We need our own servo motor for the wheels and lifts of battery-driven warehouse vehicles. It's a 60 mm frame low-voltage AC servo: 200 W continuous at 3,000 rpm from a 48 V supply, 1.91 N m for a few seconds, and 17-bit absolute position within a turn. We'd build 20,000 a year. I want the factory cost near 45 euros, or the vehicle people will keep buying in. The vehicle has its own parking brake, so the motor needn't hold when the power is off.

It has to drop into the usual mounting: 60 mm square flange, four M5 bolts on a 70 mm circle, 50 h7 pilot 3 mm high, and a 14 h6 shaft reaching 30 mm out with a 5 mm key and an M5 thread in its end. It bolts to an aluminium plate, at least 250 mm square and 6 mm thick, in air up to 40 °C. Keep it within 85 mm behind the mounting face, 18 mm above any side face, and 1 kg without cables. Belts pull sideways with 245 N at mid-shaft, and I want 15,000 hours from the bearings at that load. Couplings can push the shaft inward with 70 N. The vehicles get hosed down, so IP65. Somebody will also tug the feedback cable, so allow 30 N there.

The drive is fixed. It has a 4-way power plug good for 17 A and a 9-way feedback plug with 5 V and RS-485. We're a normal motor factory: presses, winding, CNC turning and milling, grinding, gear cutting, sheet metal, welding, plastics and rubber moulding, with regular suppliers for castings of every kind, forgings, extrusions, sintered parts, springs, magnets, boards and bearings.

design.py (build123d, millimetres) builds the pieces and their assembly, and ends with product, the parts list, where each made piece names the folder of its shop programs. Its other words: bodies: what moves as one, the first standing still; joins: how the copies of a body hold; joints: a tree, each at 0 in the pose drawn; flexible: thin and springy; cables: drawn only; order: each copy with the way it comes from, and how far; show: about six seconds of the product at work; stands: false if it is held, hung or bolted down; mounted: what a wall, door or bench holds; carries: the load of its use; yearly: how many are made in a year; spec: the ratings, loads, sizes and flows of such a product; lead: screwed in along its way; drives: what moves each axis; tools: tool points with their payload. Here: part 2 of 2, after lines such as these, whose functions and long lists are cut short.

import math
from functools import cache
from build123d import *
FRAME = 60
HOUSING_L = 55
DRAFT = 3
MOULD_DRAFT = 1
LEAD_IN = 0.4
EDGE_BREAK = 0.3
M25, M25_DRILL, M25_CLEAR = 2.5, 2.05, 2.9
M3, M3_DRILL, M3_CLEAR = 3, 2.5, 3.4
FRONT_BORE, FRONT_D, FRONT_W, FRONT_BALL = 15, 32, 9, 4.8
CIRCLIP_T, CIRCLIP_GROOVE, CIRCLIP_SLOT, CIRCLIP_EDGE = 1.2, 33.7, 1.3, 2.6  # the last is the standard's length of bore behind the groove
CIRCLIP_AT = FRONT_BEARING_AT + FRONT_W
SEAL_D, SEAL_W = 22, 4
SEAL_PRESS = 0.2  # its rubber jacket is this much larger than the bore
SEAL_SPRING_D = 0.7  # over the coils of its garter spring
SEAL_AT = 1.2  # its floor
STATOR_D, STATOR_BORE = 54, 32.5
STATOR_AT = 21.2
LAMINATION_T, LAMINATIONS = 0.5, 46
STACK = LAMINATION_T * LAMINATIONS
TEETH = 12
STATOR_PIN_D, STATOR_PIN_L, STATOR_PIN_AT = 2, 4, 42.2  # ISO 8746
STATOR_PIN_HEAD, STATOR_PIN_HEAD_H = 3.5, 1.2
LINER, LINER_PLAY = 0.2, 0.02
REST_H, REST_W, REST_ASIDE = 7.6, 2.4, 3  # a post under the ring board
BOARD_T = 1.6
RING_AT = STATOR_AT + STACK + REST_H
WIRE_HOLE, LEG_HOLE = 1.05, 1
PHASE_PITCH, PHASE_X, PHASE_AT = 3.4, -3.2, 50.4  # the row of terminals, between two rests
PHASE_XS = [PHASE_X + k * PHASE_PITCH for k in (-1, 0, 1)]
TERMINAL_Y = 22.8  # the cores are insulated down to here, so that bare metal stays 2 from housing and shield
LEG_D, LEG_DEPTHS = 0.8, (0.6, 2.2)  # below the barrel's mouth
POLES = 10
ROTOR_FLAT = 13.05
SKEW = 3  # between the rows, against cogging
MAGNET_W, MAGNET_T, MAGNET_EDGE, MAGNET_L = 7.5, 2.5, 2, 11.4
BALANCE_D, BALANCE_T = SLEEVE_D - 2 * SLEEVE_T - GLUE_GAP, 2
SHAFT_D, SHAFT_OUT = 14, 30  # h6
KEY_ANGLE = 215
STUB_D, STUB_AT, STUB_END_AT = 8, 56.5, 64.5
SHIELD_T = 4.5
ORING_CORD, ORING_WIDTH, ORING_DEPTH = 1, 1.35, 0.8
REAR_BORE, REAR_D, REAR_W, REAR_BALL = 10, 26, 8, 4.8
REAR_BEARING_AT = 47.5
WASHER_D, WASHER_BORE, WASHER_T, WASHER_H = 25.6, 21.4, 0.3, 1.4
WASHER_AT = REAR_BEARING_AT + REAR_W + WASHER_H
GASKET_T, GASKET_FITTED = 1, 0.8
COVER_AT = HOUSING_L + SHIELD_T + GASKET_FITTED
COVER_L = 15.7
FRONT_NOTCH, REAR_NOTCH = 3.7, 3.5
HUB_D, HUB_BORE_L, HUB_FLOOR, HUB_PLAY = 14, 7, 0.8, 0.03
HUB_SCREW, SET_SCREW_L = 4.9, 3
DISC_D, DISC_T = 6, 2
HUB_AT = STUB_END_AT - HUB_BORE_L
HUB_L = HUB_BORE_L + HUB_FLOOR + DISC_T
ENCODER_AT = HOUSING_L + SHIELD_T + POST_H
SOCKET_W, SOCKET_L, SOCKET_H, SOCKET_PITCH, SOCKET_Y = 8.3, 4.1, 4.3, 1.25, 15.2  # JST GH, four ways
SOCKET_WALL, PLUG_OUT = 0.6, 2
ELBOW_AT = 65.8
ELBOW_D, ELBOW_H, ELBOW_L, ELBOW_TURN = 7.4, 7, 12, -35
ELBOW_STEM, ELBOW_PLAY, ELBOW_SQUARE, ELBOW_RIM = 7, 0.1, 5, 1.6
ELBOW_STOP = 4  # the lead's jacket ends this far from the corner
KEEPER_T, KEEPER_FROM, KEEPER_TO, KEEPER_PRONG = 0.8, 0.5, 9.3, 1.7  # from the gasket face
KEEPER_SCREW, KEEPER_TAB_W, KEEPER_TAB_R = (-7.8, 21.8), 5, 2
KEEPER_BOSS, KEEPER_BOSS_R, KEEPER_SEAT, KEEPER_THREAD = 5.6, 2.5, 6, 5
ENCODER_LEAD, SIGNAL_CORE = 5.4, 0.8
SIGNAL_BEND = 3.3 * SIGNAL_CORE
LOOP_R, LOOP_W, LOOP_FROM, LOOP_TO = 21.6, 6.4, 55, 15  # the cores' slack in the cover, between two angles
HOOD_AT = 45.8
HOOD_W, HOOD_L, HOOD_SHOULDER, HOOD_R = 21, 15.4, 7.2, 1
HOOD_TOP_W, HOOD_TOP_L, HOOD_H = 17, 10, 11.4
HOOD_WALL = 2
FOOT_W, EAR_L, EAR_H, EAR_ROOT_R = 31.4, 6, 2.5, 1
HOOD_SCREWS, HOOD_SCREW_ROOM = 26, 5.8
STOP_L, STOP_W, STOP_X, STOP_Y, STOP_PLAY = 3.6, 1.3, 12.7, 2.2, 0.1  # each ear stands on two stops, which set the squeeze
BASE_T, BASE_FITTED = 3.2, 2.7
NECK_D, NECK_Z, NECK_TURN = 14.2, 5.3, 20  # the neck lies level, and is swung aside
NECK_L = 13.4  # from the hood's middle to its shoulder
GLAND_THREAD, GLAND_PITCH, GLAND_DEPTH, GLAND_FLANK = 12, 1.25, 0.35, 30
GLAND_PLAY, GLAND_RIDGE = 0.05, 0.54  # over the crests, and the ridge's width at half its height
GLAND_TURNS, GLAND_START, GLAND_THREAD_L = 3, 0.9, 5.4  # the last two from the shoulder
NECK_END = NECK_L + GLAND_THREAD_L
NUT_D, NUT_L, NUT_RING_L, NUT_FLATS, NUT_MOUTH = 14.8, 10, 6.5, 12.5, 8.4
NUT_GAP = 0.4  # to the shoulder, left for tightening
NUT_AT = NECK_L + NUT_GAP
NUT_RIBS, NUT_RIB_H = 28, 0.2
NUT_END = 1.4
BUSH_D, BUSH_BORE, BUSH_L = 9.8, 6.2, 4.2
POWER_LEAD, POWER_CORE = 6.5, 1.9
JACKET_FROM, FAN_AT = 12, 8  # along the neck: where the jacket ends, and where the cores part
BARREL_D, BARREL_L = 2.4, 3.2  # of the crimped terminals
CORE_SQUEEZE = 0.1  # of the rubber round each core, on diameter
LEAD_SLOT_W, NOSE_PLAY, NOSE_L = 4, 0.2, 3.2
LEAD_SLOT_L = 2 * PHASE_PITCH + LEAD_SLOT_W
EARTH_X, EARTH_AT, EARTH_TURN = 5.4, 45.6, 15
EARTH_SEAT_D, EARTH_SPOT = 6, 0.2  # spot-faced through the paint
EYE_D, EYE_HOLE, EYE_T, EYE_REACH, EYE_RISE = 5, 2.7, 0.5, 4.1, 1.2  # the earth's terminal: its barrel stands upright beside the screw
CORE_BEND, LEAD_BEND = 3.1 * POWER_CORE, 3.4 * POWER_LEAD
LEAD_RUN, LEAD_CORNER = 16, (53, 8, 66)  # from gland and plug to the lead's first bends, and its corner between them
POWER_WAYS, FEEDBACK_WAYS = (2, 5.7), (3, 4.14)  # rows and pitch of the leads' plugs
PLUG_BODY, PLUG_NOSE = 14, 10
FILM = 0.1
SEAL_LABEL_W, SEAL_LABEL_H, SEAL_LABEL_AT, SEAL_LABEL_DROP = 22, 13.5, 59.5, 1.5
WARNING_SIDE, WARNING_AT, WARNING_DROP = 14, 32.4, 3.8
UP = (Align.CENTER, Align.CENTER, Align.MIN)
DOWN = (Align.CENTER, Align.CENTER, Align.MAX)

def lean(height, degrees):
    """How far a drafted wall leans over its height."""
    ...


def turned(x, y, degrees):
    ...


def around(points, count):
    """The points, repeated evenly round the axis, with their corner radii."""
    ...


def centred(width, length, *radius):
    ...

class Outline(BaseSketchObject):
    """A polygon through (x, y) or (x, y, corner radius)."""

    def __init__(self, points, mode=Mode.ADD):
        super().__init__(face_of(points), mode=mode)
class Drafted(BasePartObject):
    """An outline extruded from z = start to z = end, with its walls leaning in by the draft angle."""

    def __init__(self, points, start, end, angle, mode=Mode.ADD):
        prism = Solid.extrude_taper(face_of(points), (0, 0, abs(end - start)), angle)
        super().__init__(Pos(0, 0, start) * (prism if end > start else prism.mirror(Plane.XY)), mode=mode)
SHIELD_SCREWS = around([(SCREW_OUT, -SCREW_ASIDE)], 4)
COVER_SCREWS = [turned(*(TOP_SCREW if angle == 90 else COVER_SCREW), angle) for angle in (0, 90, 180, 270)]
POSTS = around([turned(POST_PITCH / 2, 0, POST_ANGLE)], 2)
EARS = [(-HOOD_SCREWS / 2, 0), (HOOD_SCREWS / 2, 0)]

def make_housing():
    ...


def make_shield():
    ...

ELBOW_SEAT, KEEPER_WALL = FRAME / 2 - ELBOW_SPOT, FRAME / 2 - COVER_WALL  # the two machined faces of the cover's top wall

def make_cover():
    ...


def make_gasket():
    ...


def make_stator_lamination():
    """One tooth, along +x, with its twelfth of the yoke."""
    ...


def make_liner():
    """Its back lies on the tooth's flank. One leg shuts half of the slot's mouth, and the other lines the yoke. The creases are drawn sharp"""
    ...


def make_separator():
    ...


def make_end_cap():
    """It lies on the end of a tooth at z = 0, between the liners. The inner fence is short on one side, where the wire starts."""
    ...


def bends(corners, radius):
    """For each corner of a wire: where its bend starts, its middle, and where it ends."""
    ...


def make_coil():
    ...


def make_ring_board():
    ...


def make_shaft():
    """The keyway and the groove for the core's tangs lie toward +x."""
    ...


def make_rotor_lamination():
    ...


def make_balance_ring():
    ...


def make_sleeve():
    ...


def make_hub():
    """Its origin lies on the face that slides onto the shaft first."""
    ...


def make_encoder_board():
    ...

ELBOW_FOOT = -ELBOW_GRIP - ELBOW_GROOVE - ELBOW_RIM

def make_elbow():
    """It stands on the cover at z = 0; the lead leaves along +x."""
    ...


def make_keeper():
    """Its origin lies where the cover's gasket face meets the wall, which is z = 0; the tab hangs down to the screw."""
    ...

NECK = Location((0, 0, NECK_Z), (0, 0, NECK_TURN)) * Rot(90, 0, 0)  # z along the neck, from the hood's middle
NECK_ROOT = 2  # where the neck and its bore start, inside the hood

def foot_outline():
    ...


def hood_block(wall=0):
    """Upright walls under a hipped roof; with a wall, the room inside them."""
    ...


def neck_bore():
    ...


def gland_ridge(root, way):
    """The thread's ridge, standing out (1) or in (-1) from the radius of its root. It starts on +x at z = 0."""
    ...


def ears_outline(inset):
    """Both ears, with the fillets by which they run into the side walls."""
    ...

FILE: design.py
@cache
def make_hood():
    neck, root = NECK_D / 2, GLAND_THREAD / 2 - GLAND_DEPTH - GLAND_PLAY
    with BuildPart() as hood:
        # The neck, on which the roof runs on as a flat
        with BuildSketch(Plane(NECK * Plane.XZ.location)):
            Outline([(0, NECK_ROOT), (neck, NECK_ROOT), (neck, NECK_L, EDGE_BREAK), (root, NECK_L), (root, NECK_END - EDGE_BREAK), (root - EDGE_BREAK, NECK_END), (0, NECK_END)])
        revolve(axis=Axis(NECK))
        split(bisect_by=Plane.XY.offset(HOOD_H), keep=Keep.BOTTOM)
        Drafted(centred(FOOT_W, HOOD_L + 2 * EDGE_BREAK), -BASE_T, 0, DRAFT, mode=Mode.SUBTRACT)  # it clears the base
        add(NECK * Pos(0, 0, NECK_L + GLAND_START) * gland_ridge(root, 1))
        add(hood_block())
        # A narrow ear for each screw, with room for its head
        with Locations(*[(x, y, EAR_H) for x, y in EARS]):
            Cone(HOOD_SCREW_ROOM / 2, HOOD_SCREW_ROOM / 2 + lean(HOOD_H, MOULD_DRAFT), HOOD_H, align=UP, mode=Mode.SUBTRACT)
        for z in (0, EAR_H):
            with BuildSketch(Plane.XY.offset(z)):
                Outline(ears_outline(lean(z, MOULD_DRAFT)))
        loft(ruled=True)
        add([hood_block(HOOD_WALL), neck_bore()], mode=Mode.SUBTRACT)
        with Locations(*EARS):
            Cone(M25_CLEAR / 2 - lean(EAR_H, MOULD_DRAFT), M25_CLEAR / 2, EAR_H, align=UP, mode=Mode.SUBTRACT)
        with BuildSketch():  # the stops
            with GridLocations(2 * STOP_X, 2 * STOP_Y, 2, 2):
                SlotOverall(STOP_L, STOP_W)
        extrude(amount=-BASE_FITTED, taper=MOULD_DRAFT)
    return hood.part


BASE_SINK = (BASE_T - BASE_FITTED) / 2  # it is drawn free, this far into the housing and the hood


@cache
def make_hood_base():
    """The hood's gasket, and the grommet of the three phases. Its nose lines the housing's slot, so it goes in one way only."""
    row, bore = PHASE_AT - HOOD_AT, (POWER_CORE - CORE_SQUEEZE) / 2
    with BuildPart() as base:
        with BuildSketch():
            Outline(foot_outline())
            with GridLocations(2 * STOP_X, 0, 2, 1):  # for the hood's stops and screws
                RectangleRounded(STOP_L + 2 * STOP_PLAY, 2 * (STOP_Y + STOP_PLAY) + STOP_W, STOP_W / 2 + STOP_PLAY, mode=Mode.SUBTRACT)
            with Locations(Location((EARTH_X, EARTH_AT - HOOD_AT), EARTH_TURN)):  # for the earth's terminal
                Circle(EARTH_SEAT_D / 2, mode=Mode.SUBTRACT)
                SlotCenterPoint((0, EYE_REACH / 2), (0, EYE_REACH), BARREL_D + 2 * NOSE_PLAY, mode=Mode.SUBTRACT)
        extrude(amount=BASE_T)
        # The nose, the cores' bores with their flared mouths, and a pocket for the head of the stator's pin
        with BuildSketch():
            with Locations((PHASE_X, row)):
                SlotOverall(LEAD_SLOT_L - 2 * NOSE_PLAY, LEAD_SLOT_W - 2 * NOSE_PLAY)
        extrude(amount=-NOSE_L)
        chamfer(base.faces().sort_by(Axis.Z)[0].edges(), EDGE_BREAK)
        with Locations(*[(x, row, BASE_T) for x in PHASE_XS]):
            CounterSinkHole(bore, bore + LEAD_IN, counter_sink_angle=30)
        with Locations((0, STATOR_PIN_AT - HOOD_AT)):
            Cylinder(STATOR_PIN_HEAD / 2 + NOSE_PLAY, STATOR_PIN_HEAD_H + BASE_SINK, align=UP, mode=Mode.SUBTRACT)
    return base.part


@cache
def nut_bore():
    thread, pocket = GLAND_THREAD / 2, BUSH_D / 2 + 0.1
    taken_up = GLAND_PITCH / 2 - GLAND_RIDGE + lean(GLAND_PLAY, GLAND_FLANK)  # the squeezed bush holds flank against flank
    with BuildPart() as bore:
        with BuildSketch(Plane.XZ):
            Outline([(0, 0), (thread, 0), (thread, GLAND_THREAD_L, EDGE_BREAK), (pocket, GLAND_THREAD_L, EDGE_BREAK), (pocket - 0.05, NUT_L - NUT_END - 0.8),
                     (NUT_MOUTH / 2, NUT_L - NUT_END), (NUT_MOUTH / 2, NUT_L), (0, NUT_L)])
        revolve(axis=Axis.Z)
        add(Location((0, 0, GLAND_START - NUT_GAP + taken_up), (0, 0, 180)) * gland_ridge(thread, -1), mode=Mode.SUBTRACT)
    return bore.part


@cache
def nut_outside():
    crest, root = NUT_D / 2, NUT_D / 2 - NUT_RIB_H
    rib = [turned(r, 0, step * 360 / NUT_RIBS) for r, step in ((root, 0), (crest, 0.45), (crest, 0.55))]
    with BuildPart() as nut:
        Drafted(around([(NUT_FLATS / 2 / math.cos(math.radians(30)), 0)], 6), NUT_RING_L, NUT_L, MOULD_DRAFT)
        chamfer(nut.faces().sort_by(Axis.Z)[-1].edges(), EDGE_BREAK)
        with Locations((0, 0, NUT_RING_L)):  # the hexagon's corners stay within the ring
            Cone(root - lean(NUT_L, MOULD_DRAFT), root - lean(2 * NUT_L, MOULD_DRAFT), NUT_L, align=UP, mode=Mode.INTERSECT)
        with BuildSketch():
            Outline(around(rib, NUT_RIBS))
        with BuildSketch(Plane.XY.offset(NUT_RING_L)):
            Outline([(x * (1 - lean(NUT_RING_L, MOULD_DRAFT) / crest), y * (1 - lean(NUT_RING_L, MOULD_DRAFT) / crest)) for x, y in around(rib, NUT_RIBS)])
        loft(ruled=True)
    return nut.part


@cache
def make_gland_nut():
    with BuildPart() as nut:
        add(nut_outside())
        add(nut_bore(), mode=Mode.SUBTRACT)
    return nut.part


def make_gland_bush():
    """Drawn free: the nut's cone shortens it by 15%, against the neck and onto the lead."""
    with BuildPart() as bush:
        with BuildSketch(Plane.XZ):
            Outline([(BUSH_BORE / 2, 0), (BUSH_D / 2, 0), (BUSH_D / 2, BUSH_L - 0.8), (NUT_MOUTH / 2 - 0.1, BUSH_L), (BUSH_BORE / 2, BUSH_L)])
        revolve(axis=Axis.Z)
    return bush.part


# ---------------------------------------------------------------- labels, without their print

SEAL_LABEL = centred(SEAL_LABEL_W, SEAL_LABEL_H, 1.5)
WARNING_LABEL = around([(0, WARNING_SIDE / math.sqrt(3), 0.6)], 3)


def make_seal_label():
    with BuildPart() as label:
        with BuildSketch():
            Outline(SEAL_LABEL)
        extrude(amount=FILM)
    return label.part


def make_warning_label():
    with BuildPart() as label:
        with BuildSketch():
            Outline(WARNING_LABEL)
        extrude(amount=FILM)
    return label.part


# ---------------------------------------------------------------- bought parts

def make_magnet():
    with BuildPart() as magnet:
        with BuildSketch():
            with BuildLine():
                Polyline((MAGNET_EDGE, -MAGNET_W / 2), (0, -MAGNET_W / 2), (0, MAGNET_W / 2), (MAGNET_EDGE, MAGNET_W / 2))
                ThreePointArc((MAGNET_EDGE, MAGNET_W / 2), (MAGNET_T, 0), (MAGNET_EDGE, -MAGNET_W / 2))
            make_face()
        extrude(amount=MAGNET_L / 2, both=True)
    return magnet.part


def make_inner_ring(bore, outside, width, ball):
    pitch = (bore + outside) / 4
    with BuildPart() as ring:
        with BuildSketch():
            Circle(pitch - 0.3 * ball)
            Circle(bore / 2, mode=Mode.SUBTRACT)
        extrude(amount=width)
        chamfer(ring.edges().filter_by(GeomType.CIRCLE), EDGE_BREAK)
        with Locations((0, 0, width / 2)):
            Torus(pitch, ball / 2 + 0.02, mode=Mode.SUBTRACT)
    return ring.part


def make_outer_ring(bore, outside, width, ball):
    """With its two seals, which stand back from the faces. The balls and their cage are one ring"""
    pitch, r, c = (bore + outside) / 4, outside / 2, EDGE_BREAK
    lip, land = pitch - 0.3 * ball + 0.2, pitch + 0.35 * ball
    half = [(land, 3 * c), (lip, 3 * c), (lip, c), (land, c), (land, 0), (r - c, 0), (r, c)]
    with BuildPart() as ring:
        with BuildSketch(Plane.XZ):
            Outline(half + [(x, width - z) for x, z in half[::-1]])
            with Locations((pitch, width / 2)):
                Circle(ball / 2)
        revolve(axis=Axis.Z)
    return ring.part


def make_lip_seal():
    """Its closed back lies at z = 0, with the dust lip. The main lip and its spring face +z, toward the oil or water outside the motor."""
    r, outside, w = SHAFT_D / 2, (SEAL_D + SEAL_PRESS) / 2, SEAL_W
    back = [(outside, 0.4), (outside - 0.3, 0), (r + 0.7, 0), (r, 0.3), (r, 0.6), (r + 0.8, 1.2)]
    lip = [(r, w - 0.6), (r + 0.4, w - 0.2), (r + 0.7, w - 0.2)]
    hollow = [(r + 0.9, w - 0.4), (r + 0.9, w - 1.4), (r + 1.2, 1.3), (r + 1.5, 1.3)]
    rim = [(r + 1.5, w), (r + 1.9, w), (r + 2, w - 0.3), (r + 2.4, w - 0.3), (r + 2.5, w), (outside - 0.3, w), (outside, w - 0.3)]
    with BuildPart() as seal:
        with BuildSketch(Plane.XZ):
            Outline(back + lip + hollow + rim)
            with Locations((r + 0.9, w - 0.9)):  # the garter spring lies half sunk in its groove, and is drawn as one with the lip
                Circle(SEAL_SPRING_D / 2)
        revolve(axis=Axis.Z)
    return seal.part


def make_circlip():
    outer, width, lug, hole, gap = CIRCLIP_GROOVE / 2, 3.2, 5.4, 2.5, 6.6
    reach, across = outer - lug + hole, gap / 2 + hole
    turn = math.asin(across / reach)
    with BuildPart() as ring:
        with BuildSketch() as flat:
            Circle(outer + width)
            with Locations((0, -0.2 * width)):
                Circle(outer - 0.8 * width, mode=Mode.SUBTRACT)
            with Locations(Rot(0, 0, math.degrees(turn))):
                with Locations((-gap / 4, -outer)):
                    Rectangle(2 * hole + gap / 2, 2 * lug)
            mirror(about=Plane.YZ)
            Circle(outer, mode=Mode.INTERSECT)
            Rectangle(gap, 2 * outer, align=(Align.CENTER, Align.MAX), mode=Mode.SUBTRACT)
            fillet(flat.vertices(), 0.2 * width)
            with Locations(*[(side * across, -reach * math.cos(turn)) for side in (-1, 1)]):
                Circle(hole / 2, mode=Mode.SUBTRACT)
        extrude(amount=CIRCLIP_T)
    return ring.part


def make_wave_washer():
    wave, turns = (WASHER_H - WASHER_T) / 2, [math.radians(10 * k) for k in range(36)]
    rim = lambda r: Edge.make_spline([(r * math.cos(a), r * math.sin(a), wave + wave * math.cos(3 * a)) for a in turns], periodic=True)
    with BuildPart() as washer:
        extrude(Face.make_surface_from_curves(rim(WASHER_BORE / 2), rim(WASHER_D / 2)), amount=WASHER_T, dir=(0, 0, 1))
    return washer.part


def make_oring(bore):
    with BuildPart() as ring:
        Torus((bore + ORING_CORD) / 2, ORING_CORD / 2)
    return ring.part


def make_disc_magnet():
    with BuildPart() as disc:
        Cylinder(DISC_D / 2, DISC_T, align=UP)
        chamfer(disc.edges().filter_by(GeomType.CIRCLE), 0.15)
    return disc.part


def shank(d, length):
    return [(0, -length), (0.38 * d, -length), (d / 2, 0.12 * d - length), (d / 2, 0)]


def make_cap_screw(d, length):
    """ISO 4762."""
    head, high, key = {M25: (4.5, 2.5, 2), M3: (5.5, 3, 2.5)}[d]
    with BuildPart() as screw:
        with BuildSketch(Plane.XZ):
            Outline([*shank(d, length), (head / 2, 0), (head / 2, high - EDGE_BREAK), (head / 2 - EDGE_BREAK, high), (0, high)])
        revolve(axis=Axis.Z)
        with BuildSketch(Plane.XY.offset(high)):
            RegularPolygon(key / 2, 6, major_radius=False)
        extrude(amount=-0.55 * high, mode=Mode.SUBTRACT)
    return screw.part


def make_pan_screw(d, length):
    """ISO 7045, with a cross recess."""
    head, high = {M25: (5, 2.1), M3: (5.6, 2.4)}[d]
    with BuildPart() as screw:
        with BuildSketch(Plane.XZ):
            Outline([*shank(d, length), (head / 2, 0), (head / 2, high, 0.55 * high), (0, high)])
        revolve(axis=Axis.Z)
        for plane in (Plane.XZ, Plane.YZ):
            with BuildSketch(plane):
                Outline([(-d / 2, high), (-d / 5, 0.4 * high), (d / 5, 0.4 * high), (d / 2, high)])
            extrude(amount=d / 10, both=True, mode=Mode.SUBTRACT)
    return screw.part


def make_set_screw():
    """ISO 4026, M3."""
    with BuildPart() as screw:
        with BuildSketch(Plane.XZ):
            Outline([*shank(M3, SET_SCREW_L), (0, 0)])
        revolve(axis=Axis.Z)
        with BuildSketch():
            RegularPolygon(0.75, 6, major_radius=False)
        extrude(amount=-1.2, mode=Mode.SUBTRACT)
    return screw.part


def make_stator_pin():
    """ISO 8746, as driven: its three ridges are squeezed into the wall."""
    r, tip = STATOR_PIN_D / 2 + 0.02, 0.6
    with BuildPart() as pin:
        with BuildSketch(Plane.XZ):
            Outline([(0, -STATOR_PIN_L), (0.75 * r, -STATOR_PIN_L), (r, tip - STATOR_PIN_L), (r, 0), (STATOR_PIN_HEAD / 2, 0), (STATOR_PIN_HEAD / 2, STATOR_PIN_HEAD_H, 1.1), (0, STATOR_PIN_HEAD_H)])
        revolve(axis=Axis.Z)
    return pin.part


@cache
def crimp_barrel():
    """As closed on its core; the mouth lies at z = 0."""
    with BuildPart() as barrel:
        Cylinder(BARREL_D / 2, BARREL_L, align=DOWN)
        Cylinder(POWER_CORE / 2, BARREL_L - 0.4, align=DOWN, mode=Mode.SUBTRACT)
    return barrel.part


def make_phase_terminal():
    """Its two legs point to +y, through the ring board."""
    stand = RING_AT - PHASE_AT
    with BuildPart() as terminal:
        add(crimp_barrel())
        with BuildSketch(Plane.XZ.offset(-stand)):
            with Locations((0, -sum(LEG_DEPTHS) / 2)):
                Rectangle(LEG_HOLE + 0.2, LEG_DEPTHS[1] - LEG_DEPTHS[0] + LEG_D + 0.2)
        extrude(amount=stand - POWER_CORE / 2 - 0.05)
        with BuildSketch(Plane.XZ.offset(-stand)):
            with Locations(*[(0, -depth) for depth in LEG_DEPTHS]):
                Circle(LEG_D / 2)
        extrude(amount=-BOARD_T - LEG_D)
    return terminal.part


def make_earth_terminal():
    """Its eye lies on z = 0, and the tongue bends up to the barrel at +y."""
    wall = EYE_REACH - BARREL_D / 2 + 0.1
    with BuildPart() as terminal:
        with BuildSketch(Plane.YZ):
            Outline([(0, 0), (wall + EYE_T, 0, 2 * EYE_T), (wall + EYE_T, EYE_RISE + 0.3), (wall, EYE_RISE + 0.3), (wall, EYE_T, EYE_T), (0, EYE_T)])
        extrude(amount=POWER_CORE / 2, both=True)
        Cylinder(EYE_D / 2, EYE_T, align=UP)
        Cylinder(EYE_HOLE / 2, EYE_T, align=UP, mode=Mode.SUBTRACT)
        with Locations((0, EYE_REACH, EYE_RISE + BARREL_L)):
            add(crimp_barrel())
    return terminal.part


def socket_mouth(length):
    """The keyed opening of the encoder's socket, from its back wall outward."""
    w, h = SOCKET_W - 3 * SOCKET_WALL, SOCKET_H - 2 * SOCKET_WALL
    with BuildPart() as mouth:
        with BuildSketch(Plane.XZ.offset(SOCKET_L / 2 - SOCKET_WALL)):
            Outline([(-w / 2, SOCKET_WALL), (w / 2, SOCKET_WALL), (w / 2, h), (w / 2 - SOCKET_WALL, SOCKET_WALL + h), (SOCKET_WALL - w / 2, SOCKET_WALL + h), (-w / 2, h)])
        extrude(amount=-length)
    return mouth.part


def make_encoder_socket():
    """Its mouth faces +y."""
    with BuildPart() as socket:
        Box(SOCKET_W, SOCKET_L, SOCKET_H, align=UP)
        add(socket_mouth(SOCKET_L), mode=Mode.SUBTRACT)
    return socket.part


def make_encoder_plug():
    return socket_mouth(SOCKET_L - SOCKET_WALL + PLUG_OUT)


def plug_side(rows, pitch):
    return rows * pitch + 1.4


def make_lead_plug(rows, pitch):
    """A latching nylon plug with rows x rows contacts; it lies on z = 0, and the lead enters at y = 0."""
    side = plug_side(rows, pitch)
    with BuildPart() as plug:
        Box(side, PLUG_BODY, side, align=(Align.CENTER, Align.MIN, Align.MIN))
        with BuildSketch(Plane((0, PLUG_BODY, side / 2), x_dir=(1, 0, 0), z_dir=(0, 1, 0))):
            with GridLocations(pitch, pitch, rows, rows):
                RectangleRounded(pitch - 0.6, pitch - 0.6, 0.6)
                Circle(pitch / 4, mode=Mode.SUBTRACT)
        extrude(amount=PLUG_NOSE)
        with BuildSketch(Plane.YZ):  # the latch
            Outline([(y, side + z) for y, z in ((8, 0), (11, 0), (11, 1.6), (19, 1.6), (19, 0.6), (21.5, 2.6), (2, 2.6), (2, 1.6), (8, 1.6))])
        extrude(amount=1.7, both=True)
    return plug.part


# ---------------------------------------------------------------- places

AXIS_Z = FRAME / 2
MOTOR = Location((0, 0, AXIS_Z), (90, 0, 0))  # the mounting face lies at y = 0, and the shaft points to -y
OVER = Rot(0, 180, 0)
ROTOR = MOTOR * Rot(0, 0, KEY_ANGLE)
STATOR = MOTOR * Pos(0, 0, -STATOR_AT - STACK / 2) * OVER  # the middle of the stack, z to the rear
TOOTH_PLACES = [STATOR * Rot(0, 0, 90 + 360 * k / TEETH) for k in range(TEETH)]  # from the top
ROWS = [ROTOR * Pos(0, 0, -STATOR_AT - STACK / 2) * Rot(flip, 0, 0) for flip in (0, 180)]
HOOD = Pos(0, HOOD_AT, FRAME + BASE_FITTED)
BASE = Pos(0, HOOD_AT, FRAME - BASE_SINK)
PHASE_PLACES = [Pos(x, PHASE_AT, AXIS_Z + TERMINAL_Y) for x in PHASE_XS]
EARTH = Location((EARTH_X, EARTH_AT, FRAME - EARTH_SPOT), (0, 0, EARTH_TURN))
GLAND = HOOD * NECK
ELBOW = Location((0, ELBOW_AT, AXIS_Z + ELBOW_SEAT), (0, 0, ELBOW_TURN))
ENCODER = MOTOR * Pos(0, 0, -ENCODER_AT - BOARD_T)
SOCKET = ENCODER * Pos(0, SOCKET_Y, BOARD_T)
SIDE = Plane((-FRAME / 2, 0, AXIS_Z), x_dir=(0, -1, 0), z_dir=(-1, 0, 0)).location
POWER_PLUG = Location((82, 92, 0), (0, 0, -30))
FEEDBACK_PLUG = Location((62, 120, 0), (0, 0, -20))


def at(station, x=0, y=0):
    return MOTOR * Pos(x, y, -station)


if __name__ == "__main__":
    stator_lamination, rotor_lamination, magnet, balance_ring = make_stator_lamination(), make_rotor_lamination(), make_magnet(), make_balance_ring()
    shield_screw, cover_screw, set_screw = make_cap_screw(M3, 10), make_cap_screw(M25, 22), make_set_screw()
    hood_screw, board_screw = make_pan_screw(M25, 8), make_pan_screw(M3, 6)
    separator, phase_terminal = make_separator(), make_phase_terminal()
    assembly = Compound(children=[
        MOTOR * make_housing(),  # Housing-1
        at(CIRCLIP_AT) * make_outer_ring(FRONT_BORE, FRONT_D, FRONT_W, FRONT_BALL),  # Front bearing outer ring-1
        at(CIRCLIP_AT) * make_inner_ring(FRONT_BORE, FRONT_D, FRONT_W, FRONT_BALL),  # Front bearing inner ring-1
        at(CIRCLIP_AT + CIRCLIP_T) * make_circlip(),  # Circlip-1
        at(SEAL_AT) * make_lip_seal(),  # Lip seal-1
        Pos(0, STATOR_PIN_AT, FRAME) * make_stator_pin(),  # Stator pin-1
        *[tooth * Pos(0, 0, k * LAMINATION_T - STACK / 2) * stator_lamination for tooth in TOOTH_PLACES for k in range(LAMINATIONS)],  # Stator lamination
        *[tooth * Rot(flip, 0, 0) * make_liner() for tooth in TOOTH_PLACES for flip in (0, 180)],  # Slot liner
        *[tooth * Rot(flip, 0, 0) * Pos(0, 0, STACK / 2) * make_end_cap() for tooth in TOOTH_PLACES for flip in (180, 0)],  # End cap
        *[tooth * make_coil() for tooth in TOOTH_PLACES],  # Coil
        *[tooth * Rot(0, 0, -180 / TEETH) * Rot(90, 0, 0) * Pos(0, 0, -LINER / 2) * separator for tooth in TOOTH_PLACES[::2]],  # Phase separator
        STATOR * Pos(0, 0, STACK / 2 + REST_H) * make_ring_board(),  # Ring board-1
        *[place * phase_terminal for place in PHASE_PLACES],  # Phase terminal
        EARTH * make_earth_terminal(),  # Earth terminal-1
        EARTH * Pos(0, 0, EYE_T) * make_pan_screw(M25, 4),  # Earth screw-1
        ROTOR * make_shaft(),  # Shaft-1
        *[ROTOR * Pos(0, 0, -station) * balance_ring for station in (STATOR_AT, STATOR_AT + STACK + BALANCE_T)],  # Balance ring
        *[ROWS[0] * Pos(0, 0, k * LAMINATION_T) * rotor_lamination for k in reversed(range(LAMINATIONS // 2))],  # Rotor lamination
        *[ROWS[1] * Pos(0, 0, k * LAMINATION_T) * rotor_lamination for k in range(LAMINATIONS // 2)],  # Rotor lamination
        *[row * Rot(0, 0, SKEW / 2 + 360 * k / POLES) * Pos(ROTOR_FLAT, 0, STACK / 4) * magnet for row in ROWS for k in range(POLES)],  # Magnet
        ROWS[0] * make_sleeve(),  # Magnet sleeve-1
        at(REAR_BEARING_AT + REAR_W) * make_outer_ring(REAR_BORE, REAR_D, REAR_W, REAR_BALL),  # Rear bearing outer ring-1
        at(REAR_BEARING_AT + REAR_W) * make_inner_ring(REAR_BORE, REAR_D, REAR_W, REAR_BALL),  # Rear bearing inner ring-1
        at(WASHER_AT) * make_wave_washer(),  # Wave washer-1
        at(HOUSING_L - ORING_DEPTH / 2) * make_oring(STATOR_D),  # O-ring-1
        at(HOUSING_L) * make_shield(),  # Rear shield-1
        *[at(HOUSING_L + SHIELD_T, x, y) * OVER * shield_screw for x, y in SHIELD_SCREWS],  # Shield screw
        at(HUB_AT) * make_hub(),  # Encoder hub-1
        *[at(HUB_AT + HUB_SCREW) * Rot(0, 0, angle) * Rot(0, 90, 0) * Pos(0, 0, (STUB_D - HUB_PLAY) / 2 + SET_SCREW_L) * set_screw for angle in (0, 90)],  # Set screw
        at(HUB_AT + HUB_L) * make_disc_magnet(),  # Encoder magnet-1
        ENCODER * make_encoder_board(),  # Encoder board-1
        SOCKET * make_encoder_socket(),  # Encoder socket-1
        SOCKET * make_encoder_plug(),  # Encoder plug-1
        *[at(ENCODER_AT + BOARD_T, x, y) * OVER * board_screw for x, y in POSTS],  # Board screw
        at(COVER_AT + (GASKET_T - GASKET_FITTED) / 2) * make_gasket(),  # Cover gasket-1
        at(COVER_AT) * make_cover(),  # Encoder cover-1
        *[at(COVER_AT + COVER_L - REAR_NOTCH, x, y) * OVER * cover_screw for x, y in COVER_SCREWS],  # Cover screw
        ELBOW * make_elbow(),  # Encoder elbow-1
        ELBOW * Pos(0, 0, -ORING_WIDTH / 2) * make_oring(ELBOW_STEM),  # Elbow O-ring-1
        Pos(0, COVER_AT, AXIS_Z + KEEPER_WALL) * make_keeper(),  # Elbow keeper-1
        at(COVER_AT + KEEPER_SEAT - KEEPER_T, *KEEPER_SCREW) * make_pan_screw(M25, 5),  # Keeper screw-1
        BASE * make_hood_base(),  # Hood base-1
        HOOD * make_hood(),  # Power hood-1
        *[HOOD * Pos(x, y, EAR_H) * hood_screw for x, y in EARS],  # Hood screw
        GLAND * Pos(0, 0, (NECK_END + NUT_AT + NUT_L - NUT_END - BUSH_L) / 2) * make_gland_bush(),  # Gland bush-1
        GLAND * Pos(0, 0, NUT_AT) * make_gland_nut(),  # Gland nut-1
        POWER_PLUG * make_lead_plug(*POWER_WAYS),  # Power plug-1
        FEEDBACK_PLUG * make_lead_plug(*FEEDBACK_WAYS),  # Feedback plug-1
        SIDE * Pos(-SEAL_LABEL_AT, -SEAL_LABEL_DROP) * make_seal_label(),  # Seal label-1
        SIDE * Pos(-WARNING_AT, -WARNING_DROP) * make_warning_label(),  # Warning label-1
    ])


def point(place, x=0, y=0, z=0):
    return [round(v, 3) for v in (place * Pos(x, y, z)).position]


def way(place, x=0, y=0, z=0):
    return [round(v, 4) for v in (place * Pos(x, y, z)).position - place.position]


def copies(name, count):
    return [f"{name}-{k + 1}" for k in range(count)]


def cable(d, finish, *stops):
    return {"d": d, "finish": finish, "through": [["stator", *stop] for stop in stops]}


def slack(out, aside):
    """A loop of one core round the cover's room and back, so that the cover can be lifted 60 mm and the plug pulled."""
    r, half = LOOP_R + out, LOOP_W / 2 + aside
    place = lambda angle, back: at(ELBOW_AT + back) * Rot(0, 0, angle)
    stop = lambda angle, back, heading: (point(place(angle, back), r), way(place(angle, back), *heading))
    return [stop(LOOP_FROM, -half / 2, (0, -1, 0.25)), stop(LOOP_TO, -half, (0, -1, 0)), stop(LOOP_TO - math.degrees(half / r), 0, (0, 0, -1)),
            stop(LOOP_TO, half, (0, 1, 0)), stop(LOOP_FROM, half * 0.7, (0, 1, 0))]


def signal_core(pin, across, up):
    """From the end of the jacket, round the elbow's corner, through the slack, and in one bend down into the plug."""
    bend, x, mouth = SIGNAL_BEND + (1.5 - pin) * SIGNAL_CORE / 2, pin * SOCKET_PITCH, SOCKET_L / 2 + PLUG_OUT
    corner = ELBOW * Pos(-up, across, ELBOW_H + up)
    return [(point(ELBOW, ELBOW_STOP, across, ELBOW_H + up), way(ELBOW, x=-1)), (point(corner, x=SIGNAL_BEND), way(ELBOW, x=-1)), (point(corner, z=-SIGNAL_BEND), BELOW),
            (point(ELBOW, -up, across, ELBOW_FOOT), BELOW), *slack(across, up), (point(SOCKET, x + bend, mouth + bend, SOCKET_H / 2), LEFT), (point(SOCKET, x, mouth, SOCKET_H / 2), BELOW)]

def laid(corners, radius):
    """The stops of a cable that runs straight from corner to corner, and round each in a bend."""
    corners = [Vector(corner) for corner in corners]
    ways = [(b - a).normalized() for a, b in zip(corners, corners[1:])]
    stops = [(corners[0], ways[0])]
    for (start, middle, end), before, after in zip(bends(corners, radius), ways, ways[1:]):
        stops += [(start, before), *[(middle, before + after)] * (before.get_angle(after) > 45), (end, after)]
    return [(point(Pos(place)), way(Pos(), *heading.normalized())) for place, heading in [*stops, (corners[-1], ways[-1])]]


def power_lead():
    """Out of the gland, over the far side behind the flange, and down to its plug."""
    high = plug_side(*POWER_WAYS) / 2
    return laid([point(GLAND, z=JACKET_FROM), point(GLAND, z=NUT_AT + NUT_L + LEAD_RUN), LEAD_CORNER, point(POWER_PLUG, 0, -LEAD_RUN, high), point(POWER_PLUG, z=high)], LEAD_BEND)


def power_core(barrel, across, up):
    """From the end of the jacket, where the four cores touch, along the neck, across the hood, and in one bend down into a terminal's barrel."""
    start, fan = (point(GLAND, across * POWER_CORE / 2, up * POWER_CORE / 2, z) for z in (JACKET_FROM, FAN_AT))
    end = point(barrel, z=1 - BARREL_L)
    return laid([start, fan, [*end[:2], max(fan[2], barrel.position.Z + CORE_BEND + 0.7)], end], CORE_BEND)


def put(names, source=None, travel=40):
    return {"put": [names] if isinstance(names, str) else names, **({"from": source, "travel": travel} if source else {})}


def in_groups(names, size):
    return [names[k:k + size] for k in range(0, len(names), size)]


STATOR_PACKS, ROTOR_PACKS = in_groups(copies("Stator lamination", TEETH * LAMINATIONS), LAMINATIONS), in_groups(copies("Rotor lamination", LAMINATIONS), LAMINATIONS // 2)
LINERS, CAPS, COILS = in_groups(copies("Slot liner", 2 * TEETH), 2), in_groups(copies("End cap", 2 * TEETH), 2), copies("Coil", TEETH)
SEPARATORS, MAGNETS, PHASE_TERMINALS = copies("Phase separator", TEETH // 2), copies("Magnet", 2 * POLES), copies("Phase terminal", 3)
FRONT, REAR, ABOVE, BELOW, LEFT, RIGHT = [0, -1, 0], [0, 1, 0], [0, 0, 1], [0, 0, -1], [-1, 0, 0], [1, 0, 0]
OUT_OF_GLAND = way(GLAND, z=1)
PAINT, NYLON = "#26282b paint", "#2a2b2c plastic"


def bonded(pack):
    """The sheets are stacked in the die, and their coat of bonding varnish is cured under pressure."""
    return [put(pack[0]), *[put(sheet, REAR, 2) for sheet in pack[1:]]]


def wound_tooth(k):
    """Each tooth is insulated and wound alone, on a spindle winder, open all round."""
    tooth, (front, rear), liners = TOOTH_PLACES[k], CAPS[k], LINERS[k]
    return {"group": f"tooth {k + 1}", "steps": [*bonded(STATOR_PACKS[k]), put(front, FRONT, 5), put(rear, REAR, 5),
                                                 *[put(liner, way(tooth, y=side), 8) for liner, side in zip(liners, (1, -1))], {"put": [COILS[k]], "in_place": "wound"}]}


product = {
    "name": "Low-voltage AC servo motor, 60 mm frame, 200 W",
    "yearly": 20000,
    "pieces": {
        "Housing": {"folder": "housing", "material": "aluminium A380", "finish": PAINT},
        "Rear shield": {"folder": "rear_shield", "material": "aluminium A380", "finish": PAINT},
        "Encoder cover": {"folder": "encoder_cover", "material": "aluminium A380", "finish": PAINT},
        "Cover gasket": {"folder": "cover_gasket", "material": "silicone", "finish": "#d0383c rubber"},
        "Stator lamination": {"folder": "stator_lamination", "material": "electrical steel M400-50A", "finish": "steel"},
        "Slot liner": {"folder": "slot_liner", "material": "PET", "finish": "ivory plastic", "flexible": True},  # polyester film faced with fleece, class F
        "Phase separator": {"folder": "phase_separator", "material": "PET", "finish": "ivory plastic", "flexible": True},  # of the liners' film
        "End cap": {"folder": "end_cap", "material": "PPS-GF40", "finish": "black plastic"},
        "Coil": {"folder": "coil", "material": "copper", "finish": "copper", "flexible": True},
        "Ring board": {"folder": "ring_board", "material": "FR4", "finish": "green"},
        "Shaft": {"folder": "shaft", "material": "steel C45", "finish": "bright steel"},
        "Rotor lamination": {"folder": "rotor_lamination", "material": "electrical steel M400-50A", "finish": "steel"},
        "Balance ring": {"folder": "balance_ring", "material": "brass C360", "finish": "brass"},
        "Magnet sleeve": {"folder": "magnet_sleeve", "material": "stainless steel 304", "finish": "stainless steel"},
        "Encoder hub": {"folder": "encoder_hub", "material": "brass C360", "finish": "brass"},
        "Encoder board": {"folder": "encoder_board", "material": "FR4", "finish": "green"},
        "Encoder elbow": {"folder": "encoder_elbow", "material": "PA6-GF30 V0", "finish": NYLON},
        "Elbow keeper": {"folder": "elbow_keeper", "material": "stainless steel 304", "finish": "stainless steel"},
        "Power hood": {"folder": "power_hood", "material": "PA6-GF30 V0", "finish": NYLON,
                       "threads": [{"male": True, "d": GLAND_THREAD, "pitch": GLAND_PITCH, "from": point(NECK, z=NECK_L), "to": point(NECK, z=NECK_END)}]},
        "Hood base": {"folder": "hood_base", "material": "silicone", "finish": "#242526 rubber"},
        "Gland nut": {"folder": "gland_nut", "material": "PA6", "finish": NYLON,
                      "threads": [{"male": False, "d": GLAND_THREAD, "pitch": GLAND_PITCH, "from": [0, 0, 0], "to": [0, 0, GLAND_THREAD_L]}]},
        "Gland bush": {"folder": "gland_bush", "material": "rubber NBR", "finish": "black rubber"},
        "Seal label": {"folder": "seal_label", "material": "PET", "finish": "#a5cfe0 plastic", "flexible": True},
        "Warning label": {"folder": "warning_label", "material": "PET", "finish": "#e0d83a plastic", "flexible": True},
        "Magnet": {"bought": "sintered NdFeB N48SH loaf magnet 11.4 x 7.5 x 2.5", "material": "neodymium", "finish": "nickel", "grams": 1.5},
        "Encoder magnet": {"bought": "sintered NdFeB N35SH disc magnet 6 x 2, magnetised across, 150 C", "material": "neodymium", "finish": "nickel", "grams": 0.42},
        # Both bearings are sealed, with C3 clearance and motor grease to 150 C. At 245 N and 3,000 rpm the front one carries 370 N and lasts 22,000 hours
        "Front bearing outer ring": {"bought": "BEARING 6002"},
        "Front bearing inner ring": {"bought": "BEARING 6002"},
        "Rear bearing outer ring": {"bought": "BEARING 6000"},
        "Rear bearing inner ring": {"bought": "BEARING 6000"},
        "Circlip": {"bought": "bore circlip DIN 472 32 x 1.2, groove 33.7 x 1.3", "material": "spring steel", "finish": "blackened spring steel", "grams": 2.3, "flexible": True},
        "Wave washer": {"bought": "wave spring washer for bearing 6000, 25.6 x 21.4 x 0.3, 40 N", "material": "spring steel", "finish": "bright steel", "grams": 0.37, "flexible": True},
        "Lip seal": {"bought": "rotary shaft seal 14 x 22 x 4, type AS, FKM, stainless garter spring", "material": "rubber FKM", "finish": "#7a4030 rubber", "grams": 2},
        "O-ring": {"bought": "ORING 54x1"},
        "Elbow O-ring": {"bought": "ORING 7x1"},
        "Shield screw": {"bought": "ISO4762 M3x10", "finish": "zinc steel"},
        "Cover screw": {"bought": "ISO4762 M2.5x22", "finish": "zinc steel"},
        "Hood screw": {"bought": "ISO7045 M2.5x8", "finish": "nickel"},
        "Board screw": {"bought": "ISO7045 M3x6"},
        "Keeper screw": {"bought": "ISO7045 M2.5x5"},
        "Earth screw": {"bought": "ISO7045 M2.5x4"},
        "Set screw": {"bought": "ISO4026 M3x3"},
        "Stator pin": {"bought": "grooved pin 2 x 4, round head, steel, ISO 8746", "material": "mild steel", "finish": "zinc steel", "grams": 0.15},
        "Phase terminal": {"bought": "board-in crimp terminal, right angle, two legs, for 16 AWG, 20 A", "material": "brass, tinned", "finish": "tinned", "grams": 0.1},
        "Earth terminal": {"bought": "crimp ring terminal M2.5, serrated, bent 90 deg, for 16 AWG", "material": "brass, tinned", "finish": "tinned", "grams": 0.14},
        "Encoder socket": {"bought": "JST GH socket SM04B-GHS-TB, 4 ways, 1 A", "material": "PA9T", "finish": "ivory plastic", "grams": 0.2},
        "Encoder plug": {"bought": "JST GH plug GHR-04V-S, 4 ways, 1 A", "material": "PBT", "finish": "white plastic", "grams": 0.1},
        "Power plug": {"bought": "Mega-Fit receptacle, 4 ways, 17 A on 16 AWG", "material": "PA66", "finish": "black plastic", "grams": 6},
        "Feedback plug": {"bought": "Mini-Universal MATE-N-LOK plug, 9 ways", "material": "PA66", "finish": "ivory plastic", "grams": 5},
    },
    "bodies": {
        "stator": ["Housing-1"],
        "rotor": ["Shaft-1", *ROTOR_PACKS[0], *ROTOR_PACKS[1], *MAGNETS, "Magnet sleeve-1", "Balance ring-1", "Balance ring-2", "Front bearing inner ring-1", "Rear bearing inner ring-1",
                  "Encoder hub-1", "Set screw-1", "Set screw-2", "Encoder magnet-1"],
    },
    "joins": [
        ["Lip seal-1", "Housing-1", "press"],
        ["Circlip-1", "Housing-1", "snap"],
        ["Stator pin-1", "Housing-1", "press"],
        *[[sheet, following, "glue"] for pack in STATOR_PACKS + ROTOR_PACKS for sheet, following in zip(pack, pack[1:])],  # bonding varnish
        [STATOR_PACKS[0][LAMINATIONS // 2], "Housing-1", "press"],
        # Impregnating resin bonds liners, caps, separators and coils to all that they touch; one neighbour of each is listed
        *[[liner, pack[LAMINATIONS // 2], "glue"] for pack, pair in zip(STATOR_PACKS, LINERS) for liner in pair],
        *[[cap, sheet, "glue"] for pack, pair in zip(STATOR_PACKS, CAPS) for cap, sheet in zip(pair, (pack[0], pack[-1]))],
        *[[coil, pair[0], "glue"] for coil, pair in zip(COILS, LINERS)],
        *[[separator, coil, "glue"] for separator, coil in zip(SEPARATORS, COILS[::2])],
        *[[piece, "Ring board-1", "solder"] for piece in COILS + PHASE_TERMINALS],
        *[[piece, "Shaft-1", "press"] for piece in ("Front bearing inner ring-1", "Rear bearing inner ring-1", "Balance ring-1", "Balance ring-2", *ROTOR_PACKS[0], *ROTOR_PACKS[1])],
        *[[magnet, ROTOR_PACKS[k // POLES][LAMINATIONS // 4], "glue"] for k, magnet in enumerate(MAGNETS)],  # and to the other sheets of its row
        ["Magnet sleeve-1", "Balance ring-1", "glue"],
        ["Magnet sleeve-1", "Balance ring-2", "glue"],
        ["Encoder magnet-1", "Encoder hub-1", "glue"],
        ["Encoder socket-1", "Encoder board-1", "solder"],
        ["Encoder plug-1", "Encoder socket-1", "press"],  # its contacts grip, and a latch that is not drawn locks it
        ["Seal label-1", "Housing-1", "glue"],  # it runs on over shield and cover and sticks to them too
        ["Warning label-1", "Housing-1", "glue"],
    ],
    "joints": [{"name": "shaft", "type": "hinge", "on": "stator", "moves": "rotor", "at": [0, 0, AXIS_Z], "axis": FRONT}],
    # 96 turns a phase link 12.2 mWb: 0.13 N m per A and 23.5 V between lines at 3,000 rpm. Rated torque takes 5.2 A; peak torque, with the teeth saturating, 16.5 A.
    # A phase has 0.24 ohm, so the copper loses 19 W cold and 26 W hot; with iron, seal and bearings 38 W. On a 250 x 250 x 6 plate at 40 C the housing
    # reaches 85 C and the class F winding 110 C. The encoder's chips are rated to 125 C, and the drive limits the overload's time.
    "drives": [{"joint": "shaft", "by": ["Stator lamination-10", "Magnet-1"], "rated": 0.64, "peak": 1.91, "speed": 18000, "brake": False}],
    "tools": [{"on": "Shaft-1", "at": [0, -SHAFT_OUT / 2, AXIS_Z], "payload_kg": 25}],
    # Rails, both from the servo drive, which stands elsewhere and holds the stop circuit:
    #   U, V, W: 48 V PWM, 5.2 A rated, 16.5 A for seconds. Power plug (17 A), power lead (4 x 16 AWG), its crimped terminals in the ring board (20 A), four coils a phase, star point.
    #   Earth: power plug, the lead's fourth core, and its ring terminal, under a screw of its own on the bare metal of the housing.
    #   5 V, 80 mA: feedback plug, encoder lead (4 x 28 AWG, shielded), socket of the encoder board. The angle returns on its RS-485 pair.
    # There is no brake and no fan. Fuse and overload protection are the drive's.
    "cables": [
        cable(POWER_LEAD, "black rubber", *power_lead()),
        *[cable(POWER_CORE, colour, *power_core(barrel, *corner))
          for barrel, corner, colour in zip(PHASE_PLACES, ((-1, -1), (-1, 1), (1, -1)), ("white plastic", "blue plastic", "red plastic"))],
        cable(POWER_CORE, "#9ab52a plastic", *power_core(EARTH * Pos(0, EYE_REACH, EYE_RISE + BARREL_L), 1, 1)),
        cable(ENCODER_LEAD, "black rubber", (point(ELBOW, ELBOW_STOP, 0, ELBOW_H), way(ELBOW, x=1)), (point(ELBOW, ELBOW_L, 0, ELBOW_H), way(ELBOW, x=1)), ([36, 47, 60.5], [1, -0.1, -0.65]),
              ([50, 58, 38], [0.1, 0.65, -0.75]), ([54, 88, 14], [0.15, 0.85, -0.45]), (point(FEEDBACK_PLUG, z=plug_side(*FEEDBACK_WAYS) / 2), way(FEEDBACK_PLUG, y=1))),
        *[cable(SIGNAL_CORE, colour, *signal_core(pin, y, z))
          for pin, y, z, colour in ((-1.5, -0.45, 0.45, "yellow plastic"), (-0.5, 0.45, 0.45, "blue plastic"), (0.5, -0.45, -0.45, "black plastic"), (1.5, 0.45, -0.45, "red plastic"))],
    ],
    # All screws go in with thread locker.
    "order": [
        put("Housing-1"),
        put("Stator pin-1", ABOVE, 10),
        *[wound_tooth(k) for k in range(TEETH)],
        {"group": "wound stator", "steps": [
            put("@tooth 1"),
            *[put(f"@tooth {k + 1}", REAR, 45) for k in range(1, TEETH)],  # in a ring clamp round a mandrel, which stays until the resin is cured
            put(SEPARATORS, REAR, 40),
        ]},
        put("@wound stator", REAR, 50),  # along the pin, to its shoulder; the housing is at 170 C, and has no bearing or seal in it yet
        put(["Front bearing outer ring-1", "Front bearing inner ring-1"], REAR, 60),  # into the cooled housing, through the stator's bore; it is changed the same way
        put("Circlip-1", REAR, 50),
        # Nut, bush and hood wait on the lead. Its phases are fed through base and slot and out of the open rear, and are crimped and soldered there
        put("Hood base-1", ABOVE, 10),
        {"group": "star board", "steps": [put("Ring board-1"), put(PHASE_TERMINALS, FRONT, 5)]},
        put("@star board", REAR, 15),  # the cores are drawn back as it goes in; then the coils' ends are soldered from the rear
        put("Earth terminal-1", ABOVE, 10),
        put("Earth screw-1", ABOVE, 10),
        put("Power hood-1", ABOVE, 15),
        put(copies("Hood screw", 2), ABOVE, 25),
        put("Gland bush-1", OUT_OF_GLAND, 25),
        {**put("Gland nut-1", OUT_OF_GLAND, 12), "lead": GLAND_PITCH, "at": point(GLAND)},
        {"group": "front core", "steps": bonded(ROTOR_PACKS[0])},
        {"group": "rear core", "steps": bonded(ROTOR_PACKS[1])},
        {"group": "magnet rotor", "steps": [
            put("Shaft-1"),
            put("Balance ring-1", REAR, 50),
            put("@front core", REAR, 50),
            put("@rear core", REAR, 50),
            put("Balance ring-2", REAR, 30),
            *[put(magnet, way(ROWS[k // POLES] * Rot(0, 0, SKEW / 2 + 360 * k / POLES), x=1), 5) for k, magnet in enumerate(MAGNETS)],
            put("Magnet sleeve-1", REAR, 50),
            put(["Rear bearing outer ring-1", "Rear bearing inner ring-1"], REAR, 25),
        ]},
        put("@magnet rotor", REAR, 90),  # on a guide, with a tube behind the front bearing's inner ring
        put("O-ring-1", REAR, 15),
        put("Wave washer-1", REAR, 15),
        put("Rear shield-1", REAR, 25),
        put(copies("Shield screw", 4), REAR, 25),
        put("Lip seal-1", FRONT, 40),  # back first, greased between its lips, over a sleeve that covers the keyway; pressed by its rim to the bore's floor
        {"group": "magnet hub", "steps": [put("Encoder hub-1"), put("Encoder magnet-1", REAR, 5), put("Set screw-1", RIGHT, 5), put("Set screw-2", ABOVE, 5)]},
        put("@magnet hub", REAR, 15),  # its set screws are tightened here, on the shaft
        {"group": "encoder", "steps": [put("Encoder board-1"), put("Encoder socket-1", FRONT, 5)]},
        put("@encoder", REAR, 10),
        put(copies("Board screw", 2), REAR, 10),
        put("Cover gasket-1", REAR, 20),
        put("Encoder plug-1", ABOVE, 20),
        {"group": "cover", "steps": [put("Encoder cover-1"), put("Elbow O-ring-1", ABOVE, 5), put("Encoder elbow-1", ABOVE, 10), put("Elbow keeper-1", FRONT, 15), put("Keeper screw-1", FRONT, 15)]},
        put("@cover", REAR, 20),
        put(copies("Cover screw", 4), REAR, 30),
        put(["Power plug-1", "Feedback plug-1"], ABOVE, 20),  # their contacts are crimped to the leads and pushed in
        put(["Seal label-1", "Warning label-1"], LEFT, 10),
    ],
    "show": [{"move": {"shaft": -90}, "seconds": 0.8}, {"move": {"shaft": -180}, "seconds": 0.8}, {"move": {"shaft": 0}, "seconds": 1}, {"move": {"shaft": 1080}, "seconds": 3.4, "steady": True}],
    "carries": [{"on": ["Shaft-1"], "newtons": 245}],
    "stands": False,
    "mounted": ["Housing-1"],
    "spec": {
        "grams": 800,
        "volts": 48, "watts": 200, "ip": 65,
        "mates": [["Housing-1", "PCD 70"], ["Shaft-1", "M5"]],
        "loads": [{"on": "Shaft-1", "newtons": 245, "way": BELOW, "at": [0, -SHAFT_OUT / 2, AXIS_Z]}, {"on": "Shaft-1", "newtons": 70, "way": REAR, "at": [0, -SHAFT_OUT, AXIS_Z]},
                  {"joint": "shaft", "newton_metres": 1.91}, {"on": "Encoder elbow-1", "newtons": 30, "way": ABOVE, "at": point(ELBOW, ELBOW_L, 0, ELBOW_H)}],
    },
}
